**Kick-off: column and boom welding manipulator**

Our service crews repair and rebuild pressure vessels in customers' halls. They need a rail-travelling column and boom manipulator with one submerged arc head. It welds long seams by driving along its track, and girth seams while turning rolls rotate the vessel. The vessel lies beside the track and parallel to it, on rolls that we can set at any distance. We will build 12 a year for our own depots.

**Work**
- Weld point from 1.7 to 4.2 m above the rail head, at least 3.0 m from the column's centre.
- Boom turns at least 150 degrees each way and holds against 800 N m.
- Fine adjustment at the head: 400 mm up and down, 300 mm across the seam, for both seam types. The wire stays within 1 mm of the seam.
- Equipment at the boom's tip: 250 kg.
- Travel to 1.5 m/min, lift at least 0.9 m/min.
- 1250 A at 44 V without pause; 4 mm wire to 3.5 m/min from 30 kg coils; at least 20 kg of flux aboard, with unmelted flux recovered.

**Site**
- Track: ASCE 45 rail, head 50.8 mm wide, gauge 1600 mm, 30 kN per wheel.
- Carriage within 2.1 by 5 m. Nothing higher than 8 m above the rail head. Whole machine under 6 t.
- Supply: 400 V three-phase, 125 A socket; air at 6 bar.
- Indoors, 5 to 40 °C, with flux dust and hot slag.

**Safety and use**
- No single failure in the lift drive may drop the boom.
- Any stop button halts all powered motion and the arc.
- One operator works it from the floor.

Our shop cuts, folds, welds, machines, grinds and paints. Outside firms cast, forge, mould, harden, cut gears and assemble electronics.

**Design reasoning**

**What hangs on the column**

I start with masses, all estimates until the first machine is weighed: carriage 2 t, power source 0.53 t, pedestal and column 1.1 t, saddle with drives and cabinet 0.75 t, boom 0.55 t, and the 250 kg at the tip. That makes about 5 t. With the boom's centre at 1.5 m and the tip equipment at 3.3 m, the column sees 9.81 × (0.55 × 1.5 + 0.25 × 3.3) = 16 kN m. This moment sizes most of the steel.

Does the boom have to slide in and out? At work it stands square to the track, over the vessel's crown, and setting the rolls fixes that distance once for each vessel. A sliding boom would need a second long rack, guides and a drive, so I fix its length. The lift must cover the 2.5 m between the lowest and highest weld, and the slides at the head do the fine work.

The two seam types want correction in different directions: across the track on a long seam, along it on a girth seam. A hand swivel of 90 degrees between the vertical and cross slides gives both.

**Column and boom: stiffness decides**

A round column can be its own guideway. A 219 × 12.5 tube would carry the moment, but with the saddle high it leans enough to drop the wire about 19 mm. A tube of 355 mm outside and 317.5 mm inside has I = 2.8 × 10^8 mm⁴. Its slope is 16 × 10^6 × 3150 / (210,000 × 2.8 × 10^8) = 0.0009, or 3 mm at the wire. I buy the S355 tube turned and straightened, and we only grind it.

For the boom, an IPE 240 is strong enough, but the head hangs to one side with some 0.66 kN m and would twist it by several degrees. A closed box 600 mm wide in 9.5 mm plate twists by less than a hundredth of a degree. It tapers from 770 mm at the root to 220 mm. Even at 220 mm all the way, the 250 kg, which hangs 0.55 m beyond its end, would bend its 2.43 m by only about 0.5 mm.

**Lifting, and not dropping**

A chain with a counterweight is the usual rival. Balancing the 1.5 t that hangs on the column would take the machine to 6.5 t, over the limit. I choose a rack on the back of the column and a pinion on the saddle.

The saddle runs in two bronze bushes, 700 mm between centres. The rack's pull acts 216 mm behind the axis, so the bushes carry (16 + 24 × 0.216) / 0.7 = 30 kN each. The teeth also push the pinion away with 9 kN, which brings the lower bush to about 35 kN and the upper one to 26 kN. At a friction of 0.15 they take 9 kN, and with 15 kN of weight the pinion must push 24 kN. A 1.5 kW brake motor on a self-locking 480:1 worm gives 28 kN at 1.1 m/min. On a 58 mm face at module 6 the tooth root sees 24,000 / (58 × 6 × 0.32) = 215 MPa, which calls for heat-treated 42CrMo4.

A second pinion idles in the same rack and turns a centrifugal brake. It trips at 20 rpm, or 0.13 m/s, and holds 2800 N m against the boom's 15 kN × 0.06 m = 900 N m. The rack's ground edges, between adjustable bronze gibs, also keep the saddle from turning.

**Carriage and slewing**

Two box girders stand over the rails, with 2.8 m between axles. With the boom diagonal, the centre of gravity lies about 0.3 m to the side and, with the power source and the longer front of the deck, 0.6 m forward. The worst wheel carries 49 × (0.5 + 0.3/1.6) × (0.5 + 0.6/2.8) = 24 kN. With the boom square to the track the offset is about 0.4 m, half the 0.8 m to the rail, so I need no ballast. Rail hooks are the second guard.

The wheels on one rail have a 54 mm groove and guide; the others have 64 mm and float. A 0.55 kW motor with a 560:1 worm drives both front wheels. Its 800 N m gives 6.4 kN at the tread, against about 1 kN of rolling resistance.

Slewing is rare, so it is done by hand on a crossed-roller ring. A screw presses a friction pad on the flange's rim: 10 kN × 0.4 × 0.248 m = 990 N m.

**Slides and head**

Both slides use 38.1 mm hardened bars, ball bushings and a 20 × 5 ball screw. The vertical one carries about 180 kg. That is 1.8 kN, or 1.4 N m back through the screw. Its drive gives 3 kN, and a 4 N m spring brake sits on the screw itself, so a broken belt does not drop the head. The cross slide stands out from one end, so its bed is a closed tube.

The wire, torch and reel are live. Phenolic laminate separates them from the steel. Flux falls from a hopper above the head, and an air ejector draws the rest back through a cyclone and a slag strainer.

**Power and cables**

The transformer is rated 70 kVA and draws 101 A; the auxiliary breaker adds at most 16 A, which fits the 125 A socket. Six 300 A thyristors in double star carry 208 A each. Two 240 mm² cables per pole run at 2.6 A/mm². The torch's pair passes up through the slewing centre, out of a window in the pedestal, and hangs in a loop beside the column. A slew stop limits their twist. Four stop buttons and the safety brake's switch lie in series on a relay that cuts all five drive motors, the welding contactor and the gate pulses.

**Making twelve a year**

Twelve sets do not repay patterns or dies. Beams are sawn, plates cut, sheets folded, and the structure is welded. I machine only where something fits. All six wheel and pinion shafts use the same 22210 bearings, housings and 50 mm seats. Shims fill the gaps left by welding, so the housing bolts put no end load on the bearings.

Assembly runs upward: carriage, wheelsets, slew ring, pedestal, column, rack, then the saddle lowered from above. Drives, cap, boom, slides, head and power source follow. The bushes are in halves and can be changed with the saddle in place. The coil changes behind four wing screws, and the slag basket lifts out once the cyclone is unlatched.

**Check against the brief**

- Weld height: met, 1.48 to 4.64 m between limit switches.
- Distance from the column: met, 3.4 m at the least.
- Slewing: met, 168 degrees each way. Holding: 990 N m by calculation, to be tested with the real pad.
- Fine adjustment: met, about 490 and 380 mm between switches, with the swivel serving both seam types. The seam probe and the flux nozzle are drawn in line with the cross slide, and must be turned a quarter turn about the torch to lie along the seam.
- Wire within 1 mm: to be tested. On a girth seam the gibs allow 0.6 mm. On a long seam the guide wheels' side play allows 1.6 mm, which the seam probe and cross slide must take out.
- Tip equipment of 250 kg: met by calculation in column, boom and lift. My slides, head and full hopper come to about 270 kg, 90 fixed and 180 moving, which adds up to 7% to the moment when the cross slide is turned along the boom and brings the pinion's push to about 25 of its 28 kN; they must be weighed.
- Speeds: met; travel 1.96, lift 1.1 and wire about 4 m/min.
- 1250 A at 44 V: ratings suffice, with 55 kW from 70 kVA and 208 of 300 A in each thyristor; continuous heating to be tested.
- Wire coil: met, 30 kg. Flux: met, 21 litres below the strainer, about 25 kg. Recovery: to be tested.
- Track fit: met, with the wheels 1600 mm apart and grooves of 54 and 64 mm over the 50.8 mm head. Wheel load 24 kN and mass 5 t: to be weighed.
- Carriage: met, 1.82 by 4.37 m. Height: met, 6.84 m with the filter bag slack at the upper stop.
- Supply: met at the ratings, with 117 A of 125; inrush and air use to be tested.
- Dropped boom: to be tested by a drop test. The second pinion covers a failure of motor, worm, keys or lift pinion, but both pinions share one rack. The brake can load it with 2800 / 0.06 = 47 kN, more than the roughly 32 kN that one length's eight M10 screws hold by friction, so with the screws alone a length could slip by the 0.5 mm of play in its holes before they bear in shear. A block welded to the column's flange under the lowest length therefore carries the butted rack: 47 kN on 54 × 30 mm is 29 MPa. The teeth then see 47,000 / (58 × 6 × 0.32) = 422 MPa, under the 550 MPa yield of heat-treated 42CrMo4 at the pinion's 132 mm.
- Stop circuit: to be tested, for all four buttons in the loop. If only the controller read the stop on the head's switch box, that stop would depend on its program, so the button has its own contact in the series loop, on two cores of the head's lead.
- Work from the floor: met for the drives and the arc, by a hand control on a 10 m lead. Missed for the flux and air valves, which are turned by hand at the head and never come below 2.4 m. A powered flux valve and a solenoid valve for the air, both switched with the weld start, must replace them; the flux must open ahead of the arc, and the air run on until the suction hose has passed the weld's end. The flux valve's drive, the room for it under the hopper and the leads of both valves have to be worked out. Slewing and swivelling stay manual. The swivel's clamp lever stays above 2.4 m too, so setting it needs a platform, and so does changing the coil, as the reel's centre never comes below 3.1 m. So do filling the hopper and emptying the slag basket. A small scissor lift with guard rails, for 240 kg and with its deck at 2 m, goes with each machine and takes the operator up with coil and flux.
- Dust, slag and temperature: to be tested.

Two hazards stay open. The operator must raise the boom over the power source before slewing, and no interlock makes him. A latch that blocks slewing until the saddle is raised must be worked out. At the lower stop the boom's underside is 2.06 m above the rail head, and the source's lifting eyes reach 1.94 m. The air filter hangs under the boom down to 1.75 m and can strike the source. It must move up beside the boom; its bracket and the way of both air hoses have to be worked out. The cable loops must be checked for clearance with the vertical slide down. The swivel's clamp holds about 2 × 0.15 × 5 kN × 31 mm = 46 N m, only some 75 N at the wire, so nobody may lean on the head. A firm lock is missed. A tapered index pin, sized for a person falling against the head, must lock it at each end of the 90 degrees; 0.05 mm of play at 31 mm would be 1 mm at the wire. The load of that fall has to be worked out, and a place for the pin further from the axis, clear of the swivel base's screws.

The model that follows still lacks the slewing latch, the swivel's index pin, the remote flux and air valves and the raised air filter. Don't release it for building until they are drawn. The scissor lift must be there before the first coil goes on.

design.py (build123d, millimetres) builds the pieces and their assembly, and ends with product, the parts list, where each made piece names the folder of its shop programs. Its other words: bodies: what moves as one, the first standing still; joins: how the copies of a body hold; joints: a tree, each at 0 in the pose drawn; stops: copies that meet at the end of a range; couples: gears, screws, belts and cables; rolls: how it runs on the floor; springs: their two ends; cables: drawn only; order: each copy with the way it comes from, and how far; show: about six seconds of the product at work; along: threaded on before the wire is fixed; carries: the load of its use; yearly: how many are made in a year; spec: the ratings, loads, sizes and flows of such a product; drives: what moves each axis; tools: tool points with their payload; unit: two parts of one bought reducer or screw. Part 1 of 7:

FILE: design.py
"""Rail-travelling column and boom manipulator for submerged arc welding.

The column's axis is x = 0, y = 0. The track and the boom run along y.
"""

import math
from functools import cache
from types import SimpleNamespace

from build123d import *


# Stock sheet and plate
T15, T19, T30 = 1.52, 1.9, 3.04
T6, T10, T13, T16, T25, T38, T51 = 6.35, 9.53, 12.7, 15.88, 25.4, 38.1, 50.8

# Metric coarse threads: pitch, tap drill, clearance hole
PITCH = {4: 0.7, 5: 0.8, 6: 1, 8: 1.25, 10: 1.5, 12: 1.75, 16: 2, 20: 2.5}
CORE = {4: 3.3, 5: 4.2, 6: 5, 8: 6.8, 10: 8.5, 12: 10.2, 16: 14, 20: 17.5}
CLEAR = {4: 4.5, 5: 5.5, 6: 6.6, 8: 9, 10: 11, 12: 13.5, 16: 17.5, 20: 22}
VENT, BEARING_PRESS = 6.6, 0.02  # outer rings sit in N7 bores

UP, DOWN = (Align.CENTER, Align.CENTER, Align.MIN), (Align.CENTER, Align.CENTER, Align.MAX)
CUT, SIDES = Mode.SUBTRACT, (-1, 1)
FACING = {"+z": ((1, 0, 0), (0, 0, 1)), "-z": ((1, 0, 0), (0, 0, -1)), "-y": ((1, 0, 0), (0, -1, 0)),
          "+y": ((-1, 0, 0), (0, 1, 0)), "+x": ((0, 1, 0), (1, 0, 0)), "-x": ((0, -1, 0), (-1, 0, 0))}


def on(way, x=0, y=0, z=0, turn=0):
    """A place whose own z points that way; on upright faces its own y points up."""
    return Location(Plane((x, y, z), *FACING[way])) * Rot(0, 0, turn)


def top(z):
    return on("+z", z=z)


def polar(r, degrees):
    return r * math.cos(math.radians(degrees)), r * math.sin(math.radians(degrees))


def circle(r, count, start=0):
    return [polar(r, start + 360 * k / count) for k in range(count)]


def grid(xs, ys):
    return [(x, y) for x in xs for y in ys]


def corners(x, y):
    return grid((-x, x), (-y, y))


def spots(face, points):
    return [face * Pos(x, y) for x, y in points]


def bent_path(moves):
    """The centre line of a bent bar, from the origin along x, and the place of its end. A move is a length or (angle, radius)."""
    here, edges = Location(), []
    for move in moves:
        if isinstance(move, tuple):
            angle, r = move
            centre = Pos(0, math.copysign(r, angle))
            half, end = (here * centre * Rot(0, 0, angle * k) * centre.inverse() for k in (0.5, 1))
            edges.append(Edge.make_three_point_arc(here.position, half.position, end.position))
        else:
            end = here * Pos(move, 0)
            edges.append(Edge.make_line(here.position, end.position))
        here = end
    return Wire(edges), here


# Carriage
DECK_Z, DECK_W = 450, 1820
DECK_Y = (-2560, -1090, 330, 1810)  # front edge, two seams, rear edge
FRAME_Z = DECK_Z - T13
GIRDER, GIRDER_X, GIRDER_Y = (203.2, 152.4, T10), 800, (-2515, 1790)
GIRDER_Z = FRAME_Z - GIRDER[1] / 2
BEAM, BEAM_Y = (101.6, 177.8, T6), (-2500, -1750, -1090, 1100, 1740)
BEAM_L, BEAM_Z = 2 * GIRDER_X - GIRDER[0], FRAME_Z - BEAM[1] / 2
COLUMN_BEAM_AT = 240
SKIRT_L, SKIRT_H, SKIRT_SCREWS = 2150, 320, [75 + 500 * k for k in range(5)]
LOOP_D, LOOP_PATH = 19.05, (70, (180, 32), 70)
LOOPS_AT = ((722, -2515), (795, -2450), (-850, 1745), (786, 1745))
DECK_PORT, AIR_INLET = 120, (640, 520)  # cable way and air coupling

# Wheelsets, for an ASCE 45 crane rail, whose head is 50.8 wide and 27 deep
AXLE_Y, AXLE_Z, TREAD_R, WHEEL_W, HUB_L = (-1400, 1400), 140, 125, 90, 110
GUIDE_GROOVE, FLOAT_GROOVE = 54, 64
SHAFT_D, SHAFT_BAR, KEY = 50, 57.15, (14, 9, 100)  # DIN 6885 A
MAIN_BEARING = (50, 90, 23)  # 22210
KEY_DEPTH, HUB_KEYWAY = 5.5, SHAFT_D / 2 + 3.8
SHAFT_SEAT = HUB_L / 2 + MAIN_BEARING[2]
HOUSING_SEAT, SHIM_T = 72, T15  # each shim is picked from sheet of 0.3 to 3 to fill its gap as welded
CHEEK_OUT, CHEEK_L, CHEEK_DROP = HOUSING_SEAT - SHIM_T, 340, 80
CHEEK_IN, CHEEK_RISE = CHEEK_OUT - T16, GIRDER_Z - GIRDER[1] / 2 - AXLE_Z
HOUSING_D, HOUSING_FLANGE, HOUSING_T = 110, 190, 16
HOUSING_BOLTS = [polar(80, a) for a in (30, 150, 210, 330)]
HOOK_X, HOOK_DROP = 28, 60
HOOK_BOLTS = corners(HOOK_X, HOOK_DROP / 2)
TRAVEL_HUB, TRAVEL_KEY_AT = 110, 55
TRAVEL_TOP = FRAME_Z - BEAM[1] - T16 - AXLE_Z
TRAVEL_BOLTS, CARRIAGE_EARTH = corners(125, 75), (-125, 180)
TRAVEL_SWITCHES_AT = [Pos(s * 130, -10) for s in SIDES]  # for cams beside the rail at both ends of the track

# Slew and pedestal
PAD_D, PAD_T, RING_H, RING_STEP, RING_D = 420, 30 + T13, 52, 10, (300, 400, 496)
RING_Z = FRAME_Z + PAD_T  # the pad stands on the beams, and reaches through the deck
INNER_BOLTS, OUTER_BOLTS, COLUMN_BOLTS = circle(172, 12, 15), circle(225, 12, 15), circle(220, 12, 15)
FLANGE_D, FLANGE_T, SPIGOT_H, RECESS = 496, 32, 4, 5
FOOT_Z = RING_Z + RING_STEP + RING_H
PEDESTAL_Z, PEDESTAL_L, PEDESTAL_BORE = FOOT_Z + FLANGE_T - RECESS, 826, 300
JOINT_Z = PEDESTAL_Z + PEDESTAL_L + FLANGE_T + SPIGOT_H - RECESS
WINDOW, WINDOW_Z = (100, 170), 420
RIB = (64, 94)
LOCK, LOCK_Y, LOCK_H, LOCK_Z = (63.5, 63.5), 262, 150, FOOT_Z + FLANGE_T / 2
LOCK_PAD, LOCK_BAR = (30, 35), 200  # 40 N m on the bar press the pad on the bare rim with 10 kN, and hold 1000 N m
STOP_W = 40
SLEW_END = 180 - math.degrees(math.atan(LOCK[0] / 2 / LOCK_Y) + math.asin(STOP_W / 2 / math.hypot(LOCK[0] / 2, LOCK_Y)))

# Column, rack and ladder
# The column is too long for the lathe: its tube comes turned from 368.3 x 25.4 and straightened, and is ground here
TUBE_D, TUBE_WALL, COLUMN_D, COLUMN_L = 355.6, 19.05, 355, 4195
COLUMN_Z = JOINT_Z + FLANGE_T - RECESS
CAP_Z, CAP_D, CAP_T = COLUMN_Z + COLUMN_L, 490, T25
CAP_SCREWS = circle(168, 8, 22.5)
MODULE, PINION_TEETH, PINION_W, BACKLASH = 6, 20, 60, 0.3
TOOTH = math.pi * MODULE
RACK, RACK_Z, RACK_TEETH, RACKS = (101, 50.8), 1470, 48, 4  # lengths that are butted against a toothed gauge and a straightedge
RACK_FACE, RACK_FLANGE, RACK_SEAT = 58, 22, 96  # width of the teeth, height of the flanges beside them, and width of the hollow that lies on the column
RACK_BACK = MODULE - RACK[1]
RACK_Y = round(math.sqrt(COLUMN_D ** 2 - RACK_SEAT ** 2) / 2 - RACK_BACK, 2)
RACK_L, RACK_SCREWS = RACK_TEETH * TOOTH, grid((-39, 39), [(6 + 12 * k) * TOOTH for k in range(RACK_TEETH // 12)])
RACK_FEET, RACK_TOP = [RACK_Z + k * RACK_L for k in range(RACKS)], RACK_Z + RACKS * RACK_L
RACK_STOP_SCREWS = [(s * 13, -23) for s in SIDES]
LIMIT_R, LIMIT_Z, LIMIT_D, LIMIT_RODS = 262, 5070, 9.525, (50, 170, 290)  # the ring trips the upper limit switch at any angle
LIMIT_RING_PATH = ((359.8, LIMIT_R),)
LIMIT_ROD_PATH = (50, (90, 20), CAP_Z + CAP_T - 20 - LIMIT_Z)
LADDER_X, LADDER_Y, LADDER_RAIL, RUNG_D, RUNG_PITCH, RUNGS = 480, 220, (38.1, 38.1, 3), 19.05, 320, 15
LADDER_Z = FOOT_Z + FLANGE_T + RIB[1] + T16
STAY_BOLTS = [(215, -22), (215, 22)]
HANGER_Z, HANGER_PATH = 3325, (101, (-90, 45), 90, (-90, 45), 101)  # carries the rising cables

# Saddle
SADDLE_Z, SADDLE_H, SADDLE_W, SADDLE_Y = 1560, 770, 600, (-270, 430)
SADDLE_TOP, SADDLE_IN = SADDLE_Z + SADDLE_H, SADDLE_W / 2 - T13
BACK_Y = SADDLE_Y[1] + T13
BUSH_D, BUSH_FLANGE, BUSH_T, BUSH_L, BUSH_PLAY = 390, 470, 16, 70, 0.3
BUSH_SCREW_R, RACK_GAP, RACK_CLEAR, GREASE_Z = 215, RACK[0] / 2 + 3, 228, 6
HALF_SCREWS = [polar(BUSH_SCREW_R, a) for a in (-63, -53, -15, 15, 53, 63)]
BUSH_SCREWS, GIB_SCREWS = [(s * x, y) for s in SIDES for x, y in HALF_SCREWS], HALF_SCREWS[-2:]
GIB_PLAY, GIB_TAKE_UP = 0.03, 4  # the play lets the wire swing 0.6 each way
WIPER_D, WIPER_T, WIPER_ROOM = 385, 5, 4  # oiled felt, squeezed by a fifth
BACK_BOLTS_X = (-255, -90, 90, 255)
SADDLE_DRAINS = grid((-245, 245), (-228, 350))
PINION_Y, PINION_Z, CATCH_Z = RACK_Y + MODULE * PINION_TEETH / 2, RACK_Z + 26.5 * TOOTH, RACK_Z + 13.5 * TOOTH
LIFT_BOLTS, LIFT_HUB, CATCH_HUB, LIFT_CHEEK_Y = corners(92, 92), 180, 110, 190
BUFFER_R, BUFFER_H = 220, 45
LIFT_RANGE = [round(JOINT_Z + FLANGE_T + BUFFER_H - (SADDLE_Z - BUSH_T - T30), 2), round(RACK_TOP - (SADDLE_TOP + BUSH_T + T30 + T10), 2)]
LIFT_SWITCH = Rot(0, 0, 45) * Pos(290, 0)  # senses sideways: the limit ring above, the column's flange below
BRACKET = on("-y", 0, -4, 0)
ISOLATOR, HORN, JUNCTION, SWITCH = (290, 156, 110), (185, 150, 110), (105, 160, 90), (40, 40, 85)
BRACKET_BOXES = ((ISOLATOR, Pos(-578, 2172) * Rot(0, 0, 90)), (HORN, Pos(-578, 2442) * Rot(0, 0, 90)), (JUNCTION, Pos(-420, 2240)))
CABLE_POST_X, CABLE_POST_Z, CABLE_POST_SCREWS = -693, (1900, 2540), (2060, 2500)

# Control cabinet
CABINET, CABINET_X, CABINET_Z, CABINET_LIP = (1100, 824, 250), -80, 2432, 40
CABINET_POST, CABINET_POST_X, CABINET_POST_L = (50.8, 127, T6), 200, 760
CABINET_AT = on("+y", CABINET_X, BACK_Y + CABINET_POST[1], CABINET_Z)
CABINET_BOLTS = grid([CABINET_X - s * CABINET_POST_X for s in SIDES], (-330, 330))
COVER_SCREWS = grid((-528, 528), (-340, 0, 340))
PLATE_STUDS, SPACER_L, STUD_L, STANDOFF_L = corners(470, 340), 15, 20, 14
GEAR_Z = T19 + SPACER_L + T6
BOARD, BOARD_HOLES = (160, 100, 2.4), corners(73, 43)
CONTROL_BOARD, CONTROL_HOLES = (190, 130, 2.4), corners(88, 58)
DRIVER_PLUGS = {"supply": (72, -26), "motor": (72, -6), "signals": (72, 21)}
CONTROL_PLUGS = {"supply": (87, 39), "contactor": (-87, 42), "panel": (-87, 9), "gates": (0, -57), "sensors": (87, 2), "remote": (-87, -30)}
DRIVER_BOARDS = [(-390, 230), (-390, 90), (-390, -50)]
INVERTER, CONTACTOR, RELAY, SUPPLY, TERMINALS = (140, 220, 150), (45, 80, 95), (45, 100, 115), (180, 150, 140), (60, 420, 50)
CONTROLLER, CONTROL_SUPPLY = (200, 100, 65), (60, 125, 115)
CABINET_GEAR = ((INVERTER, Pos(380, 200)), (SUPPLY, Pos(380, -100)), (RELAY, Pos(190, 200)), (TERMINALS, Pos(-40, -230) * Rot(0, 0, 90)),
                *((CONTACTOR, Pos(x, 200)) for x in (-140, -40, 60)), (CONTROLLER, Pos(-60, -20)), (CONTROL_SUPPLY, Pos(190, -20)))
CABINET_GLANDS_X = (-420, -330, 240, 330, 420)
COVER_STOP = (-380, 250)

# Boom
BOOM_W, BOOM_L, TIP_H, KNEE, HEEL, FLOOR_IN = 600, 2430, 220, 1390, 160, 6
ROOT_W, ROOT_Y = 750, SADDLE_Y[0] - 2 * T25
BOOM_IN, BOOM_END = BOOM_W / 2 - T10, ROOT_Y - BOOM_L
ROOT_BOLTS, ROOT_DOWELS = grid((-340, 340), (-330, -165, 0, 165, 330)), [(-340, -248), (340, -248)]
DIAPHRAGMS = ((750, 460), (1500, 185))  # distance from the root, height
NOSE, NOSE_Z, NOSE_FLANGE, NOSE_FLANGE_Z = (152.4, 203.2, T10), 2218, (224, 320), 2260
NOSE_BOLTS = grid((-96, 96), (-120, 0, 120))
DUCT, DUCT_Y, DUCT_Z = (122, 76), (-520, -2355), 2252
DUCT_L = DUCT_Y[0] - DUCT_Y[1]
DUCT_SCREWS = [100 + 400 * k for k in range(5)]
TIP_BOX, TIP_BOX_AT = (125, 115, 85), Pos(-160, 0)
FILTER_AT, FILTER_BOLTS = (70, -2650), [(-60, 0), (60, 0)]
HOOP_D, HOOP_X, HOOP_Y, HOOP_SPAN, HOOP_H, HOOP_R = 15.875, 230, -2380, 335, 514, 70
HOOP_PATH = (HOOP_H - HOOP_R, (90, HOOP_R), HOOP_SPAN - 2 * HOOP_R, (90, HOOP_R), HOOP_H - HOOP_R)
HOOP_MID, HOOP_BOLTS = HOOP_Y - HOOP_SPAN / 2, [(0, -110), (0, 110)]
RAILS = ((HOOP_Y, 2650), (HOOP_Y, 2770), (HOOP_Y - HOOP_SPAN, 2650), (HOOP_Y - HOOP_SPAN, 2770), (HOOP_Y - HOOP_SPAN + 80, SADDLE_TOP + T6 + HOOP_H))
REGULATOR, REGULATOR_AT = (60, 70, 60), on("-y", -75, HOOP_Y - HOOP_SPAN - HOOP_D / 2, 2710)

# Wire reel, for a 30 kg coil of 300 bore
REEL_POST_X, REEL_Y, REEL_Z, REEL_POST, REEL_HEAD = -268, -2285, 3155, (38.1, 3), (44.45, 85)
REEL_BOLTS = [(0, -42), (0, 42)]
REEL_AT = on("+x", -238, REEL_Y, REEL_Z)
REEL_D, COIL, REEL_W, REEL_BRAKE_T, REEL_AXLE, REEL_SPRING_L = 470, (300, 400), 100, 6, 25.4, 25
REEL_PINS, REEL_HUB_SCREWS = circle(142, 4, 45), circle(36, 3)
REEL_HUB_D, REEL_BORE, REEL_OUT = 92, 25.5, 2 * REEL_BRAKE_T + REEL_W + 2 * T30  # the coil is live: hub and both brake washers insulate it
REEL_SHOULDER = REEL_OUT + 4 + REEL_SPRING_L
CONDUIT_D, SOCKET, SOCKET_BORE, SOCKET_HOLE, SOCKET_SCREWS = 11, (50.8, 38.1, 14), 24, 7, [(-17, 0), (17, 0)]
REEL_GUIDE, STAY_BACK = Pos(-60, 290) * Rot(0, 0, 48), 5  # in line with the wire as it leaves the coil
REEL_GUIDE_OUT = STAY_BACK + REEL_OUT / 2

# Slides: z runs from the foot plate to the drive plate, x across the bars, y toward the bed
RISE = SimpleNamespace(bar=38.1, span=240, seat=10, bush=(60.33, 76.2), plate=(336, 114.3, T38), back=60, gap=850, runner=(330.2, 107.95, 320),
                       runner_back=53.975, runner_at=515, recess=190, bed=(254, 63.5, T13), tail=152, bar_screw=12, bed_screw=10, bed_screw_x=50, turn=0)
CROSS = SimpleNamespace(bar=38.1, span=150, seat=8, bush=(60.33, 76.2), plate=(236, 88.9, T25), back=44.45, gap=595, runner=(228.6, 101.6, 160),
                        runner_back=38.1, runner_at=405, recess=48, bed=(177.8, 50.8, T6), tail=0, bar_screw=10, bed_screw=10, bed_screw_x=60, turn=180)
RISE.at = Pos(0, -3110, 2285)
LEAD, SCREW_D, THRUST_BEARING, TAIL_BEARING = 5, 20, (15, 35, 15.9), (12, 28, 8)
TAIL_FLOAT = 1  # the tail bearing slides in its seat, and only the thrust bearing locates the screw
SCREW_BRAKE, SCREW_BRAKE_SCREWS, BRAKE_HUB, BRAKE_KEY = (84, 41), circle(36, 3, 90), (11, 24, 20), (4, 4, 14)
NUT_RECESS, NUT_L, NUT_SCREWS = 17, 42, circle(23.5, 4, 45)
STOP_T, COVER_SEAT, BUSHING_PRESS = 5, 2, 0.04
BELT_CENTRES, BELT_TAKE_UP, PULLEY_R, PULLEY_Z = 200, 4, 18.5, T13 + 6.5
GUARD, GUARD_X, GUARD_WALL = (330, 88.9, 44.45), -80, 14
GUARD_ROOF, GUARD_PORT, GUARD_CAP = 6, 40, (60, 50)  # the cap covers the end of the vertical screw
GUARD_SCREWS, MOTOR_PLATE_SCREWS = grid((-150, 20), (-37.3, 37.3)), corners(32, 20)
MOTOR_SCREWS, SWITCH_SCREWS, SWITCH_ENDS = circle(25, 4, 45), [(-11, 0), (11, 0)], (-54, 40)
NOSE_FLANGE_Y = RISE.at.position.Y + RISE.back + RISE.bed[2]
NOSE_L = BOOM_END - T16 - NOSE_FLANGE_Y - T16

# Swivel
SWIVEL_Z, SWIVEL_ANGLE, LUG_H, LUG_R, LUG_REACH, SWIVEL_PIN = 2960, -35, 75.8, 44.45, 52, 25
CLAMP_SLOT, PIN_PROUD = 12.8, 0.3  # the pin's washer is drawn against its shoulder, clear of the fork
SWIVEL_BASE_Y = RISE.at.position.Y + RISE.runner_back - RISE.runner[1]
SWIVEL_Y, SWIVEL_BOLTS, CLAMP_R = SWIVEL_BASE_Y - T25 - LUG_REACH, corners(65, 68), 31
ARM = Pos(0, SWIVEL_Y, 0) * Rot(0, 0, SWIVEL_ANGLE)  # x along the cross slide, y behind it
FORK_L, FORK_GAP, FORK_WEB_X, FORK_BOLTS = 169, LUG_H + 0.2, 75, corners(88, 28)
FORK_TOP, SWIVEL_GRIP = SWIVEL_Z + LUG_H / 2, FORK_GAP + 2 * T16 + PIN_PROUD
CROSS.at = ARM * on("+x", FORK_L + T16 + T25, 0, SWIVEL_Z, 90) * Rot(0, 0, 180)

# Welding head: x along the cross slide, y up, z toward the front
WIRE_D, WIRE_X, WIRE_Y, WIRE_OUT, FEED_Z = 4, 575, -230, 30, 2600
HEAD = ARM * on("-y", WIRE_X, WIRE_Y + WIRE_OUT, FEED_Z)
TORCH = ARM * Pos(WIRE_X, WIRE_Y)
HEAD_PLATE = ARM * on("-y", WIRE_X, CROSS.runner_back - CROSS.runner[1], SWIVEL_Z)
RUNNER_MID = FORK_L + T16 + T25 + CROSS.runner_at + CROSS.runner[2] / 2 - WIRE_X
RUNNER_SCREWS = corners(35, 42)
INSULATOR, INSULATOR_Z, INSULATOR_SCREWS = (82.55, 114.3), 2940, corners(24, 35)
INSULATOR_L = CROSS.runner_back - CROSS.runner[1] - T13 - WIRE_Y - WIRE_OUT - T16
FEED_X, FEED_R, FEED_W, FEED_SCREWS = -27, 25.5, 20, [(-62, -42), (-62, 42), (-14, -52), (-14, 52)]
FEED_BORE, FEED_KEYWAY, ROLL_BEARING = 20.04, 12.8, (15, 35, 11)
ROLL_X, ROLL_Z = (WIRE_D + ROLL_BEARING[1]) / 2, WIRE_OUT - ROLL_BEARING[2] / 2
ROLLS = [(ROLL_X, 0), (ROLL_X, 130), (-ROLL_X, 215)]
LEVER_PIVOT, LEVER_EDGE, SPRING_Y, SPRING_OUT, SPRING_L = (22, -52), 38, 25, 10, 34
POST_W = 22.225
BLOCK_SCREWS, BLOCK_SLOT, POST_SCREWS, POSTS = [(0, -27), (0, 27)], (7, 7), [(0, -17), (0, 17)], [(100, SPRING_Y), (56, ROLLS[1][1])]
ROLL_GROOVE, INLET_Y = 1.5, 276
ROLL_GUARD_SCREWS, ROLL_GUARD_OUT = [(-64, 72), (66, -50)], 54
HOLDER, HOLDER_Y, HOLDER_SCREWS, HOLDER_KNOB = (63.5, 57.15, 55), -108, [(-22, 16), (22, -16)], 8
CONTACT_D, CONTACT_BORE, CONTACT_Z, TIP_L, STICK_OUT = 28.575, 28.6, (2142, 2520), 105, 30
WIRE_Z, WIRE_TOP = CONTACT_Z[0] - TIP_L - STICK_OUT, FEED_Z + INLET_Y + SOCKET[1] / 2 - SOCKET_BORE
CONTACT_WAY, TIP_STUB, SLIT = 9.525, 22, 2
CURRENT_CLAMP, CURRENT_CLAMP_Z, CURRENT_SCREWS_Z = (44.45, 88.9, 120), 2340, (30, 90)
PROBE_X, PROBE_ARM_Z, PROBE_D = 139, 2268, 32
PROBE_Z = PROBE_ARM_Z + 30
LUG_T, LUG_PALM, LUG_BARREL, LUG_L = 7, 42, 29, 92  # DIN 46235, 240 mm2
STAY_AT, STAY_D, COLLAR = TORCH * Pos(0, 0, 2205) * Rot(0, 0, -12), 12.7, (38.2, 56, 24)
STAY_PATH, STAY_START = (35, (-20, 30), 215, (10, 30), 35), 22
NOZZLE_AT = STAY_AT * on("-y", STAY_START) * bent_path(STAY_PATH)[1] * Pos(STAY_START, 0) * Rot(-90, 0, 0)
NOZZLE, NOZZLE_Z = (38.1, T19), (-45, 175)
PENDANT, PENDANT_AT, PENDANT_SCREWS = (90, 195, 80), Pos(-120, 148), [(-20, 85), (25, 85)]

HOPPER_X, HOPPER_Y, HOPPER_Z, HOPPER_TURN = 577, -300, 3380, -15
HOPPER_AT = ARM * Pos(HOPPER_X, HOPPER_Y, HOPPER_Z) * Rot(0, 0, HOPPER_TURN)
HOPPER_W, HOPPER_H, FUNNEL_H, THROAT = 250, 365, 120, 40
FUNNEL_RUN = HOPPER_W / 2 - T19 - THROAT / 2
HOPPER_FOOT, HOPPER_FOOT_AT, HOPPER_FOOT_BOLTS = (50, 240), (70, 580), [(0, -50), (0, 50)]
LEVEL_AT, LEVEL, LEVEL_GLASS, LEVEL_RIVETS = (-72, 100), (120, 18), (28, 130, 3), corners(20, 45)  # hot flux wants glass
SPOUT_L, PIPE_G1, G1_PITCH = 130, 33.25, 2.309  # ISO 228
CYCLONE, CYCLONE_H, GASKET_D, GASKET_T = (209.55, 3), 160, 240, 4
CYCLONE_Z, CYCLONE_SPIGOT, CYCLONE_HOLE = HOPPER_H + 2 * T30 + 0.7 * GASKET_T, 20, 210  # the latches squeeze the gasket by 30%
EJECTOR, EJECTOR_PATH, EJECTOR_START, EJECTOR_Y, EJECTOR_Z = (50.8, 1.6), (335, (75, 152.4), 102), 35, -65, 108
EJECTOR_AT = HOPPER_AT * on("-y", -EJECTOR_START, EJECTOR_Y, CYCLONE_Z + EJECTOR_Z, 180)
EJECTOR_END = EJECTOR_AT * bent_path(EJECTOR_PATH)[1] * on("+x")
SLEEVE_X, EJECTOR_SLEEVE = 275, (57.15, 3.1, 55)
VORTEX_D, VORTEX_L, INLET_D = 101.6, 110, EJECTOR[0] + 0.2
JET_X, JET_L, JET_D, JET_BORE = 385, 95, 12.6, 2.1  # 250 litres a minute at 6 bar
BASKET, BASKET_Z = (196.85, 55), HOPPER_H - 55  # the strainer stands on a ledge, and reaches up into the cyclone's spigot
LATCH_Z, LATCH_SCREWS = HOPPER_H - 50, [(0, -15), (0, -32)]
SUCTION_HOSE = [(28, -245, 3480), (86, -270, 3280), (238, -310, 3074), (418, -350, 2922), (515, -365, 2766), (536, -365, 2592), (509, -365, 2326), (476, -365, 2126)]
FLUX_HOSE, HOSE_BANDS = [(608, -300, 2868), (726, -300, 2750), (862, -300, 2600), (922, -302, 2450)], (350, 700)
VALVE_AT = HOPPER_AT * Pos(0, 0, -FUNNEL_H - SPOUT_L + 16)
VALVE_L, VALVE_TAIL = 100, 45

# Power source, 1250 A
SOURCE, SOURCE_AT, SOURCE_POST = (580, 850, 1420), Pos(-615, -2095, DECK_Z), (38.1, T6)
FRAME_X, FRAME_Y = SOURCE[0] / 2 - T19, SOURCE[1] / 2 - T19
POST_HOLE, POST_HOLES_Z = 20, (314, 525, 721, 1130, 1190, 1390)
SOURCE_BOLTS, SOURCE_EYES = corners(250, 320), [(0, -265), (0, 265)]
TRAY_Z, SHELF_Z, BAY_Y = 141, 803, -325
PANEL_Z = {"lower": (205, 550), "upper": (553, 1160), "fascia": (1163, 1420), "full": (135, 1420)}
PANEL_SCREWS_Z = {"lower": (314, 525), "upper": (721, 1130), "fascia": (1190, 1390), "full": (314, 721, 1130, 1390)}
SIDE_VENTS, SPARE_PORT, SPARE_PORTS = grid((-255, -55), (1235, 1340)), 20.5, grid([245], (1285, 1345))
PANEL_RIVETS = [(-30, 322), (145, 322)]
CONTROL_Z, CONTROL_WINDOW, CONTROL_DEPTH = 1305, (480, 160), 22
METERS, KNOBS, LAMPS = [(-114, 36), (-114, -34)], [(-27, -36), (184, -30)], [(25, 42), (83, 42)]
HANDLE_X, HANDLE_D, HANDLE_SPAN, HANDLE_R = 228, 9.525, 116, 15
HANDLE_PATH = (30, (90, HANDLE_R), HANDLE_SPAN - 2 * HANDLE_R, (90, HANDLE_R), 30)
TRANSFORMER_Y, TRANSFORMER_BOLTS, CHOKE_Y, CHOKE_BOLTS = 220, corners(190, 100), -90, corners(120, 75)
# The two heat sinks face each other as a tunnel in front of the fan: 1.2 m2 of fins each, 22 K warm at 800 W
FIN, FIN_GAP, FIN_GAPS, SINK_BASE, SINK_Y = 3.5, 11, 18, 34, 158
SINK = (FIN_GAPS * (FIN + FIN_GAP) + FIN, SINK_BASE + 100, 340)
SINK_X, SINK_SWITCH, SHELF_WINDOW, SHELF_WINDOW_Y = SINK[1] + 5, (45, 55), (320, 400), 120
THYRISTORS_Y, THYRISTOR_STUD, THYRISTOR_TAP = (-110, 0, 110), (24, 19, 1.5), 22  # diameter, length, pitch; depth of its thread in the sink
SINK_BAR, SINK_BAR_Y, SINK_SCREW_Y, SINK_BAR_SCREW_X = (44.45, 19.05, 400), 130, 11, 180
BUS_W, BUS_BOLT_Y, BUS_LUGS = 76.2, 19, [(-45, -19), (45, -19)]
MAIN_CONTACTOR, BREAKER, CONTROL_BOARD_AT = (85, 127, 130), (54, 85, 75), Pos(160, -248) * Rot(0, 0, 90)
SHELF_GEAR = ((MAIN_CONTACTOR, Pos(-200, -250)), (SUPPLY, Pos(-30, -250)), (BREAKER, Pos(-90, -122) * Rot(0, 0, 90)),
              (TERMINALS, Pos(-10, -381) * Rot(0, 0, 90)))
FAN_Z, FAN_SCREWS, MAINS_AT, STOP_AT = SHELF_Z + SINK_BAR[1] + SINK[0] / 2, corners(130, 130), (205, 900), (205, 1280)
HAND_CONTROL, HAND_CONTROL_AT, HAND_GLAND_AT = (100, 320, 60), (205, 620), (-205, 1200)
PORT_D, SHELF_PORTS, TRAY_PORTS = 70, grid((-238, 238), (-110, 0, 110)), grid((-210, 210), (-230, -100, 30))
SHELF_EARTH, CABINET_EARTH = (-255, -170), (230, -230)
TERMINAL_BEAM, TERMINAL_BEAM_SCREWS = (63.5, 63.5, 440), [(-200, BAY_Y + 19), (200, BAY_Y + 19)]
OUTPUT_Y = BAY_Y - 25.4  # the beam holds the bare bars this far off the tray's edge
OUTPUT_X, OUTPUT_BAR, OUTPUT_Z, OUTPUT_SCREWS_X = (-120, 100), (76.2, 300), 60, (-20, 20)
OUTPUT_LUGS_Y, OUTPUT_SCREWS_Y, SHUNT_Y = (22, 74), TRAY_Z + TERMINAL_BEAM[1] / 2 - OUTPUT_Z, OUTPUT_BAR[1] - 22


# Sketches and features that many pieces share

def outline(*points):
    """A face through the points. A third number rounds that corner, or chamfers it if negative."""
    if sum(a[0] * b[1] - a[1] * b[0] for a, b in zip(points, points[1:] + points[:1])) < 0:
        points = points[::-1]
    ends, edges = [], []
    for before, here, after in zip(points[-1:] + points[:-1], points, points[1:] + points[:1]):
        corner, size = Vector(*here[:2]), here[2] if len(here) > 2 else 0
        back, ahead = ((Vector(*p[:2]) - corner).normalized() for p in (before, after))
        half = math.radians(back.get_angle(ahead)) / 2
        reach = size / math.tan(half) if size > 0 else -size
        ends.append((corner + back * reach, corner + ahead * reach))
        if size > 0:
            edges.append(Edge.make_three_point_arc(ends[-1][0], corner + (back + ahead).normalized() * (size / math.sin(half) - size), ends[-1][1]))
        elif size < 0:
            edges.append(Edge.make_line(*ends[-1]))
    edges += [Edge.make_line(a[1], b[0]) for a, b in zip(ends, ends[1:] + ends[:1]) if (a[1] - b[0]).length > 1e-5]
    face = Face(Wire.combine(edges)[0])
    return face if face.normal_at().Z > 0 else -face


def profile(*points):
    """A half section in radius and height, to revolve about z."""
    return Plane.XZ * outline(*points)


def strip(points, t, r):
    """The section of bent sheet along its middle line, with the inner radius r."""
    runs = [(Vector(*b) - Vector(*a)).normalized() for a, b in zip(points, points[1:])]
    left, right = [], []
    for point, a, b in zip(points, runs[:1] + runs, runs + runs[-1:]):
        out = Vector(0, 0, 1).cross(a + b) * (t / 2 / (1 + a.dot(b)))
        turn = a.cross(b).Z
        for side, way in ((left, 1), (right, -1)):
            side.append((point[0] + way * out.X, point[1] + way * out.Y, 0 if abs(turn) < 1e-9 else r if way * turn > 0 else r + t))
    return outline(*left, *right[::-1])


def hollow_section(w, h, wall):
    with BuildSketch() as section:
        RectangleRounded(w, h, 2 * wall)
        RectangleRounded(w - 2 * wall, h - 2 * wall, wall, mode=CUT)
    return section.sketch


def annulus(outside, inside=0):
    with BuildSketch() as section:
        Circle(outside / 2)
        if inside:
            Circle(inside / 2, mode=CUT)
    return section.sketch


def open_slot(width, length, turn):
    """A slot that is round about the origin and runs out of the piece."""
    with BuildSketch() as shape:
        SlotCenterPoint(polar(length / 2, turn), (0, 0), width)
    return shape.sketch


def block(x0, x1, y0, y1, z0, z1, mode=Mode.ADD):
    with Locations((x0, y0, z0)):
        Box(x1 - x0, y1 - y0, z1 - z0, align=Align.MIN, mode=mode)


def boss(face, d, length, points=((0, 0),)):
    with Locations(*spots(face, points)):
        Cylinder(d / 2, length, align=UP)


def drill(face, d, depth, points=((0, 0),)):
    with Locations(*spots(face, points)):
        Cylinder(d / 2, depth, align=DOWN, mode=CUT)


def tap(face, m, depth, points=((0, 0),)):
    """Blind tapped holes; the tap drill goes two pitches further."""
    drill(face, m, depth, points)
    drill(face, CORE[m], depth + 2 * PITCH[m], points)


def lugs(size, place=Location()):
    """The two fixing holes of a bought box or switchgear part."""
    return [tuple((place * Pos(0, s * (size[1] / 2 + 9))).position)[:2] for s in SIDES]


def pole(size, k, end):
    """A terminal of a contactor or breaker; k counts its phases from -1, and end is -1 or 1."""
    return round(0.26 * size[0]) * k, end * (size[1] / 2 - 12)


def bent_bar(moves, d, wall=0):
    sweep(Plane.YZ * annulus(d, d - 2 * wall if wall else 0), bent_path(moves)[0])


def shaft_keyway(z):
    extrude(Plane.YZ.offset(SHAFT_D / 2 - KEY_DEPTH) * Pos(0, z) * key_outline(*KEY[::2]), 10, mode=CUT)


def hub_keyway(width, reach, z0, z1):
    block(0, reach, -width / 2, width / 2, z0, z1, CUT)


def slot(width, travel):
    with BuildSketch() as shape:
        SlotCenterToCenter(travel, width)
    return shape.sketch


def key_outline(width, length):
    with BuildSketch() as key:
        SlotOverall(length, width, rotation=90)
    return key.sketch


# Carriage

def make_girder():
    with BuildPart() as p:
        extrude(hollow_section(*GIRDER), GIRDER_Y[1] - GIRDER_Y[0])
        drill(on("+x", GIRDER[0] / 2), 8, GIRDER[2], [(0, k * SKIRT_L + z) for k in (0, 1) for z in SKIRT_SCREWS])
    return p.part


def make_cross_beam():
    with BuildPart() as p:
        extrude(hollow_section(*BEAM), BEAM_L)
        drill(on("-y", 0, -BEAM[1] / 2, 100), VENT, BEAM[2])
    return p.part


def make_column_beam(length):
    with BuildPart() as p:
        extrude(hollow_section(*GIRDER), length)
        drill(on("-y", 0, -GIRDER[1] / 2, 100), VENT, GIRDER[2])
    return p.part


def make_girder_cap():
    with BuildPart() as p:
        with BuildSketch():
            RectangleRounded(*GIRDER[:2], 2 * GIRDER[2])
        extrude(amount=T6)
    return p.part


def make_earth_block():
    with BuildPart() as p:
        Box(38.1, 44.45, 18, align=UP)
        drill(top(18), 10, 18)
    return p.part


def make_deck_plate(k):
    """The front (0), middle (1) or rear (2) plate, from its front edge."""
    with BuildPart() as p:
        block(-DECK_W / 2, DECK_W / 2, 0, DECK_Y[k + 1] - DECK_Y[k], 0, T13)
        if k == 0:
            source = top(T13) * Pos(SOURCE_AT.position.X, SOURCE_AT.position.Y - DECK_Y[0])
            drill(source, DECK_PORT, T13)
            drill(source, 10, T13, SOURCE_BOLTS)
        if k == 1:
            drill(top(T13), PAD_D + 0.2, T13, [(0, -DECK_Y[1])])
        if k == 2:
            drill(top(T13) * Pos(0, -DECK_Y[2]), 12, T13, [AIR_INLET])
    return p.part


def make_skirt():
    with BuildPart() as p:
        block(0, SKIRT_L, -SKIRT_H, 0, 0, T6)
        drill(top(T6), CLEAR[8], T6, [(x, -GIRDER[1] / 2) for x in SKIRT_SCREWS])
    return p.part


def make_deck_loop():
    with BuildPart() as p:
        bent_bar(LOOP_PATH, LOOP_D)
    return p.part


def make_wheel_cheek():
    with BuildPart() as p:
        block(-CHEEK_L / 2, CHEEK_L / 2, -CHEEK_DROP, CHEEK_RISE, 0, T16)
        extrude(open_slot(HOUSING_D + 1, 200, -90), T16, mode=CUT)
        drill(top(T16), 12, T16, HOUSING_BOLTS)
        drill(top(T16), 5, T16, [hole for place in TRAVEL_SWITCHES_AT for hole in lugs(SWITCH, place)])
    return p.part


def make_bogie_plate():
    with BuildPart() as p:
        block(-CHEEK_IN, CHEEK_IN, -CHEEK_DROP, CHEEK_RISE, 0, T16)
        drill(top(T16), 16, T16, [(0, 0), *HOOK_BOLTS])
    return p.part


def make_rail_hook():
    """One of a pair, raised clear of the rail for transport. On the track it is bolted on one hole lower, from the side, with its jaw 5 under the rail's head."""
    with BuildPart() as p:
        extrude(outline((3, 115, 10), (53, 115, 10), (53, -40, 10), (62, -50, 10), (62, -115, 10), (14, -115, 3), (14, -97, 3), (36, -97, 6), (36, -58, 6), (3, -58, 6)), T16)
        drill(top(T16), CLEAR[16], T16, [(HOOK_X, (k - 0.5) * HOOK_DROP) for k in range(3)])
    return p.part


def make_torque_plate():
    with BuildPart() as p:
        extrude(outline((-160, -110, 20), (160, -110, 20), (160, BEAM_Y[2] - AXLE_Y[0] + 30), (-160, BEAM_Y[2] - AXLE_Y[0] + 30)), T16)
        drill(top(T16), 12, T16, TRAVEL_BOLTS)
        drill(top(T16), 6, T16, [CARRIAGE_EARTH])
    return p.part


def make_wheel(groove):
    with BuildPart() as p:
        half = [(SHAFT_D / 2 + 0.02, HUB_L / 2, -1), (30.5, HUB_L / 2), (30.5, WHEEL_W / 2 + 5), (60, WHEEL_W / 2 + 5, -2), (60, WHEEL_W / 2),
                (AXLE_Z, WHEEL_W / 2, -3), (AXLE_Z, groove / 2 + 4), (TREAD_R, groove / 2)]
        revolve(profile(*half, *[(q[0], -q[1], *q[2:]) for q in half[::-1]]), Axis.Z)
        hub_keyway(KEY[0], HUB_KEYWAY, -HUB_L / 2, HUB_L / 2)
    return p.part


def make_shaft(collar, drive=0):
    """An axle or the pinion's shaft: a keyed seat about the origin, a collar, and a keyed end for the gearbox."""
    r, end = SHAFT_D / 2, -SHAFT_SEAT - collar
    with BuildPart() as p:
        tail = [(SHAFT_BAR / 2, end, -1), (r, end), (r, end - drive, -1), (0, end - drive)] if drive else [(SHAFT_BAR / 2, end, -1), (0, end)]
        revolve(profile((0, SHAFT_SEAT - 1), (r, SHAFT_SEAT - 1, -1), (r, -SHAFT_SEAT), (SHAFT_BAR / 2, -SHAFT_SEAT, -0.5), *tail), Axis.Z)
        tap(top(SHAFT_SEAT - 1), 16, 28)
        shaft_keyway(0)
        if drive:
            shaft_keyway(end - TRAVEL_KEY_AT)
    return p.part


def make_bearing_housing():
    floor, seat = SHAFT_SEAT - HOUSING_SEAT, (MAIN_BEARING[1] - BEARING_PRESS) / 2
    with BuildPart() as p:
        revolve(profile((seat, -15, -1), (HOUSING_D / 2, -15, -1), (HOUSING_D / 2, 0), (HOUSING_FLANGE / 2, 0, -0.5),
                        (HOUSING_FLANGE / 2, HOUSING_T, -1), (39, HOUSING_T, -1), (39, floor), (seat, floor)), Axis.Z)
        drill(top(HOUSING_T), CLEAR[12], HOUSING_T, HOUSING_BOLTS)
    return p.part


def make_housing_shim():
    """Slid in between cheek and housing, so that the bolts put no end load on the bearings."""
    with BuildPart() as p:
        extrude(annulus(HOUSING_FLANGE), SHIM_T)
        extrude(open_slot(HOUSING_D + 1, 200, 90), SHIM_T, mode=CUT)
        drill(top(SHIM_T), CLEAR[12], SHIM_T, HOUSING_BOLTS)
    return p.part


def make_end_washer():
    with BuildPart() as p:
        extrude(annulus(60, CLEAR[16]), T10)
    return p.part


# Slew, pedestal and column

def make_slew_pad():
    spigot = RING_D[0] / 2 - 0.05
    with BuildPart() as p:
        revolve(profile((130, 0, -1), (PAD_D / 2, 0, -1), (PAD_D / 2, PAD_T, -1), (spigot, PAD_T), (spigot, PAD_T + RECESS, -1), (130, PAD_T + RECESS, -1)), Axis.Z)
        drill(top(PAD_T), 20, PAD_T, INNER_BOLTS)
    return p.part


def make_lock_block():
    """Its bore guides the friction pad, so that the screw takes no side load."""
    with BuildPart() as p:
        Box(*LOCK, LOCK_H, align=UP)
        face = on("-y", 0, -LOCK[1] / 2, LOCK_Z - DECK_Z)
        drill(face, LOCK_PAD[0] + 0.5, FLANGE_D / 2 + LOCK_PAD[1] + 1 - LOCK_Y)
        drill(face, 20, LOCK[1])
    return p.part


def make_tube_flange(pilot, bolts):
    """A flange with a recess for the tube above and a pilot below."""
    socket, spigot = TUBE_D / 2 + 0.3, pilot / 2 - 0.05
    with BuildPart() as p:
        revolve(profile((130, -SPIGOT_H, -1), (spigot, -SPIGOT_H, -1), (spigot, 0), (FLANGE_D / 2, 0, -1), (FLANGE_D / 2, FLANGE_T, -1),
                        (socket, FLANGE_T, -1), (socket, FLANGE_T - RECESS), (130, FLANGE_T - RECESS, -1)), Axis.Z)
        drill(top(FLANGE_T), CLEAR[20], FLANGE_T, bolts)
        if bolts is COLUMN_BOLTS:
            tap(top(FLANGE_T), 10, 16, circle(BUFFER_R, 2))
    return p.part


def pedestal_window(inset=0):
    with BuildSketch() as window:
        RectangleRounded(WINDOW[0] - 2 * inset, WINDOW[1] - 2 * inset, 30 - inset)
    return window.sketch


def make_pedestal_tube():
    with BuildPart() as p:
        extrude(annulus(TUBE_D, TUBE_D - 2 * TUBE_WALL), PEDESTAL_L)
        extrude(on("+x", z=WINDOW_Z) * pedestal_window(), TUBE_D, mode=CUT)
    return p.part


def make_pedestal_flange():
    socket, t = TUBE_D / 2 + 0.3, FLANGE_T + SPIGOT_H
    with BuildPart() as p:
        revolve(profile((PEDESTAL_BORE / 2, 0, -1), (FLANGE_D / 2, 0, -1), (FLANGE_D / 2, -t, -1), (socket, -t, -1), (socket, RECESS - t),
                        (PEDESTAL_BORE / 2, RECESS - t, -1)), Axis.Z)
        drill(top(0), 20, t, COLUMN_BOLTS)
    return p.part


def make_pedestal_rib():
    with BuildPart() as p:
        extrude(outline((0, 0, -15), (RIB[0], 0), (RIB[0], RIB[1] - 30), (RIB[0] - 45, RIB[1]), (0, RIB[1])), T13)
    return p.part


def make_stop_lug():
    with BuildPart() as p:
        extrude(outline((195, -STOP_W / 2), (300, -STOP_W / 2, 5), (300, STOP_W / 2, 5), (195, STOP_W / 2)), T16)
    return p.part


def make_ladder_lug():
    with BuildPart() as p:
        block(160, 245, -42, 42, 0, T16)
        drill(top(T16), TUBE_D, T16)
        drill(top(T16), 12, T16, STAY_BOLTS)
    return p.part


def make_column():
    with BuildPart() as p:
        extrude(annulus(COLUMN_D, TUBE_D - 2 * TUBE_WALL), COLUMN_L)
        for z in RACK_FEET:
            drill(on("+y", 0, COLUMN_D / 2, z - COLUMN_Z), 10, 2 * TUBE_WALL, RACK_SCREWS)
        tap(top(COLUMN_L), 10, 24, CAP_SCREWS)
    return p.part


def make_rack():
    """Its pitch line is z. It is screwed on by its flanges, beside the teeth; their edges are the key that keeps the saddle from turning."""
    slope, root, flange = math.tan(math.radians(20)), -1.25 * MODULE, RACK_BACK + RACK_FLANGE
    gap = [(MODULE, -TOOTH / 4 - MODULE * slope), (root, -TOOTH / 4 - root * slope)]
    gap += [(y, -z) for y, z in gap[::-1]]
    teeth = [(y, z + (k + 0.5) * TOOTH) for k in range(RACK_TEETH) for y, z in gap]
    with BuildPart() as p:
        with BuildSketch(Plane.YZ):
            Polygon((flange, 0), (MODULE, 0), *teeth, (MODULE, RACK_L), (flange, RACK_L), align=None)
        extrude(amount=RACK_FACE / 2, both=True)
        block(-RACK[0] / 2, RACK[0] / 2, RACK_BACK, flange, 0, RACK_L)
        drill(top(RACK_L), COLUMN_D, RACK_L, [(0, -RACK_Y)])
        drill(on("+y", 0, flange), CLEAR[10], RACK_FLANGE, RACK_SCREWS)
        tap(top(RACK_L), 12, 24, RACK_STOP_SCREWS)
    return p.part


def make_rack_foot():
    """Milled to the gap under the lowest length; it carries the butted rack when the safety brake bites."""
    with BuildPart() as p:
        block(-27, 27, 190, 220, 0, RACK_Z - JOINT_Z - FLANGE_T)
    return p.part


def make_rack_stop():
    """Ends the lift if the upper limit switch fails"""
    with BuildPart() as p:
        extrude(outline((-70, 150), (70, 150), (70, 235, 10), (-70, 235, 10)), T25)
        drill(top(T25), COLUMN_D + 4, T25)
        drill(top(T25) * Pos(0, RACK_Y), CLEAR[12], T25, RACK_STOP_SCREWS)
    return p.part


def make_column_cap():
    with BuildPart() as p:
        extrude(annulus(CAP_D), CAP_T)
        drill(top(CAP_T), CLEAR[10], CAP_T, CAP_SCREWS)
        drill(top(CAP_T), 12, CAP_T, STAY_BOLTS)
    return p.part


def make_lifting_eye():
    with BuildPart() as p:
        extrude(outline((-55, 0), (55, 0), (55, 280, 55), (-55, 280, 55)), T25)
        with BuildSketch():
            SlotCenterPoint((0, 185), (0, 225), 56)
        extrude(amount=T25, mode=CUT)
    return p.part


def make_limit_ring():
    with BuildPart() as p:
        bent_bar(LIMIT_RING_PATH, LIMIT_D)
    return p.part


def make_limit_rod():
    with BuildPart() as p:
        bent_bar(LIMIT_ROD_PATH, LIMIT_D)
    return p.part


def make_ladder_rail():
    with BuildPart() as p:
        extrude(hollow_section(*LADDER_RAIL), CAP_Z + CAP_T - LADDER_Z - T13)
        drill(on("+x", LADDER_RAIL[0] / 2, 0, 60), VENT, LADDER_RAIL[2])
    return p.part


def make_rung():
    with BuildPart() as p:
        Cylinder(RUNG_D / 2, 2 * LADDER_Y - LADDER_RAIL[1], align=UP)
    return p.part


def make_cable_hanger():
    with BuildPart() as p:
        bent_bar(HANGER_PATH, RUNG_D)
    return p.part


def make_ladder_stay():
    with BuildPart() as p:
        half = [(190, 42, 5), (250, 42, 20), (LADDER_X - 28, LADDER_Y + 28, 10), (LADDER_X + 28, LADDER_Y + 28, 10), (LADDER_X + 28, LADDER_Y - 28, 10),
                (LADDER_X - 10, LADDER_Y - 28, 10)]
        extrude(outline(*half, (285, 0, 20), *[(x, -y, r) for x, y, r in half[::-1]]), T13)
        drill(top(T13), CLEAR[12], T13, STAY_BOLTS)
    return p.part


# Saddle, lift and safety brake

def rack_gap(start=0):
    return outline((-RACK_GAP, start, 9), (RACK_GAP, start, 9), (RACK_GAP, RACK_CLEAR, 9), (-RACK_GAP, RACK_CLEAR, 9))


def make_saddle_end():
    """Top and bottom plate, with its outer face at z = 0."""
    with BuildPart() as p:
        block(-SADDLE_IN, SADDLE_IN, *SADDLE_Y, -T38, 0)
        drill(top(0), BUSH_D, T38)
        extrude(rack_gap(), -T38, mode=CUT)
        drill(top(0), VENT, T38, SADDLE_DRAINS)
        tap(top(0), 8, 18, BUSH_SCREWS)
        tap(top(0), 5, 12, lugs(SWITCH, LIFT_SWITCH))
        tap(on("+y", 0, SADDLE_Y[1], -T38 / 2), 12, 26, [(x, 0) for x in BACK_BOLTS_X])
    return p.part


def make_saddle_side(driven):
    with BuildPart() as p:
        block(*SADDLE_Y, 0, SADDLE_H, 0, T13)
        for z in (PINION_Z, CATCH_Z) if driven else ():
            pinion = Pos(PINION_Y, z - SADDLE_Z)
            extrude(pinion * open_slot(SHAFT_BAR + 7, 300, 0), T13, mode=CUT)
            drill(pinion * top(T13), CLEAR[16], T13, LIFT_BOLTS)
    return p.part


def make_root_plate(tapped):
    """The saddle's front (tapped) or the boom's root."""
    with BuildPart() as p:
        with BuildSketch():
            Rectangle(ROOT_W, SADDLE_H)
            RectangleRounded(400, 480, 80, mode=CUT)
        extrude(amount=T25)
        drill(top(T25), 20 if tapped else CLEAR[20], T25, ROOT_BOLTS)
        drill(top(T25), 16 if tapped else 16.03, T25, ROOT_DOWELS)
    return p.part


def make_saddle_back():
    with BuildPart() as p:
        block(-SADDLE_W / 2, SADDLE_W / 2, 0, SADDLE_H, 0, T13)
        drill(top(T13), CLEAR[12], T13, grid(BACK_BOLTS_X, (T38 / 2, SADDLE_H - T38 / 2)))
    return p.part


def make_lift_cheek():
    """About the axis of the lift's pinion; the safety brake's lies below."""
    with BuildPart() as p:
        block(LIFT_CHEEK_Y - PINION_Y, SADDLE_Y[1] - PINION_Y - 5, SADDLE_Z + T38 - PINION_Z, SADDLE_TOP - T38 - PINION_Z, 0, T16)
        for pinion in (Pos(), Pos(0, CATCH_Z - PINION_Z)):
            extrude(pinion * open_slot(HOUSING_D + 1, 300, 0), T16, mode=CUT)
            drill(pinion * top(T16), 12, T16, [(y, x) for x, y in HOUSING_BOLTS])
    return p.part


def rack_way(play):
    x = RACK[0] / 2 + play
    return outline((-x, 0), (x, 0), (x, BUSH_FLANGE), (-x, BUSH_FLANGE))

def make_guide_bush():
    """One half, which is changed with the saddle in its place. Grease goes through the flange into a chamber under the wiper."""
    bore, seat, chamber = (COLUMN_D + BUSH_PLAY) / 2, BUSH_D / 2 - 0.1, COLUMN_D / 2 + 2
    with BuildPart() as p:
        revolve(profile((bore, -BUSH_L, -2), (seat, -BUSH_L, -2), (seat, 0), (BUSH_FLANGE / 2, 0, -0.5), (BUSH_FLANGE / 2, BUSH_T, -0.5),
                        (WIPER_D / 2, BUSH_T), (WIPER_D / 2, BUSH_T - WIPER_ROOM), (chamber, BUSH_T - WIPER_ROOM), (chamber, 2), (bore, 0)), Axis.Z)
        block(-BUSH_FLANGE, RACK_GAP, -BUSH_FLANGE, BUSH_FLANGE, -BUSH_L, BUSH_T, CUT)
        drill(top(BUSH_T), CLEAR[8], BUSH_T, HALF_SCREWS)
        nipple = on("+x", BUSH_FLANGE / 2, 0, GREASE_Z)
        drill(nipple, 6, 8)
        drill(nipple, CORE[6], BUSH_FLANGE / 2 - bore)
    return p.part


def make_key_gib():
    """Pushed up to the rack's edge in its slots, and clamped."""
    nose = RACK[0] / 2 + GIB_PLAY
    with BuildPart() as p:
        with BuildSketch():
            add(outline((nose, 174), (118, 156, 10), (148, 156, 6), (148, 184, 10), (108, 210, 10), (nose, 210)))
            with Locations(*GIB_SCREWS):
                add(slot(CLEAR[8], GIB_TAKE_UP), mode=CUT)
        extrude(amount=T10)
    return p.part


def make_wiper():
    with BuildPart() as p:
        extrude(annulus(WIPER_D, COLUMN_D + 0.2), WIPER_T)
        extrude(rack_way(0.1), WIPER_T, mode=CUT)
    return p.part


def make_wiper_ring():
    with BuildPart() as p:
        extrude(annulus(BUSH_FLANGE, COLUMN_D + 3), T30)
        extrude(rack_way(1.5), T30, mode=CUT)
        drill(top(T30), CLEAR[8], T30, BUSH_SCREWS)
    return p.part


def make_pinion():
    pitch_r, angle = MODULE * PINION_TEETH / 2, math.radians(20)
    base_r, tip_r, root_r = pitch_r * math.cos(angle), pitch_r + MODULE, pitch_r - 1.25 * MODULE

    def half_tooth(r):
        lean = math.acos(base_r / r)
        return math.degrees((TOOTH / 2 - BACKLASH) / (2 * pitch_r) + math.tan(angle) - angle - math.tan(lean) + lean)

    hob_fillet = [(root_r, 7.8), (root_r + 0.2, 6.9), (root_r + 0.8, 6.1), (root_r + 1.7, 5.6), (root_r + 2.7, 5.3)]
    flank = hob_fillet + [(r, half_tooth(r)) for r in (base_r + (tip_r - base_r) * k / 6 for k in range(7))]
    with BuildPart() as p:
        with BuildSketch(Plane.XY.offset(-PINION_W / 2)):
            with BuildLine():
                for k in range(PINION_TEETH):
                    mid, step = 360 * k / PINION_TEETH, 360 / PINION_TEETH
                    for s in SIDES:
                        Spline([polar(r, mid + s * a) for r, a in flank])
                    ThreePointArc(*(polar(tip_r, mid + s * flank[-1][1]) for s in (-1, 0, 1)))
                    ThreePointArc(*(polar(root_r, mid + a) for a in (flank[0][1], step / 2, step - flank[0][1])))
            make_face()
        extrude(amount=PINION_W)
        half = [(0, HUB_L / 2), (30.5, HUB_L / 2), (30.5, HUB_L / 2 - 5), (42, HUB_L / 2 - 5, -2)]
        revolve(profile(*half, *[(q[0], -q[1], *q[2:]) for q in half[::-1]]), Axis.Z)
        drill(top(HUB_L / 2), SHAFT_D + 0.04, HUB_L)
        hub_keyway(KEY[0], HUB_KEYWAY, -HUB_L / 2, HUB_L / 2)
    return p.part


def make_spacer(outside, inside, length):
    with BuildPart() as p:
        extrude(annulus(outside, inside), length)
    return p.part


def make_spring(outside, wire, fitted):
    with BuildPart() as p:
        extrude(annulus(outside, outside - 2 * wire), fitted)
    return p.part
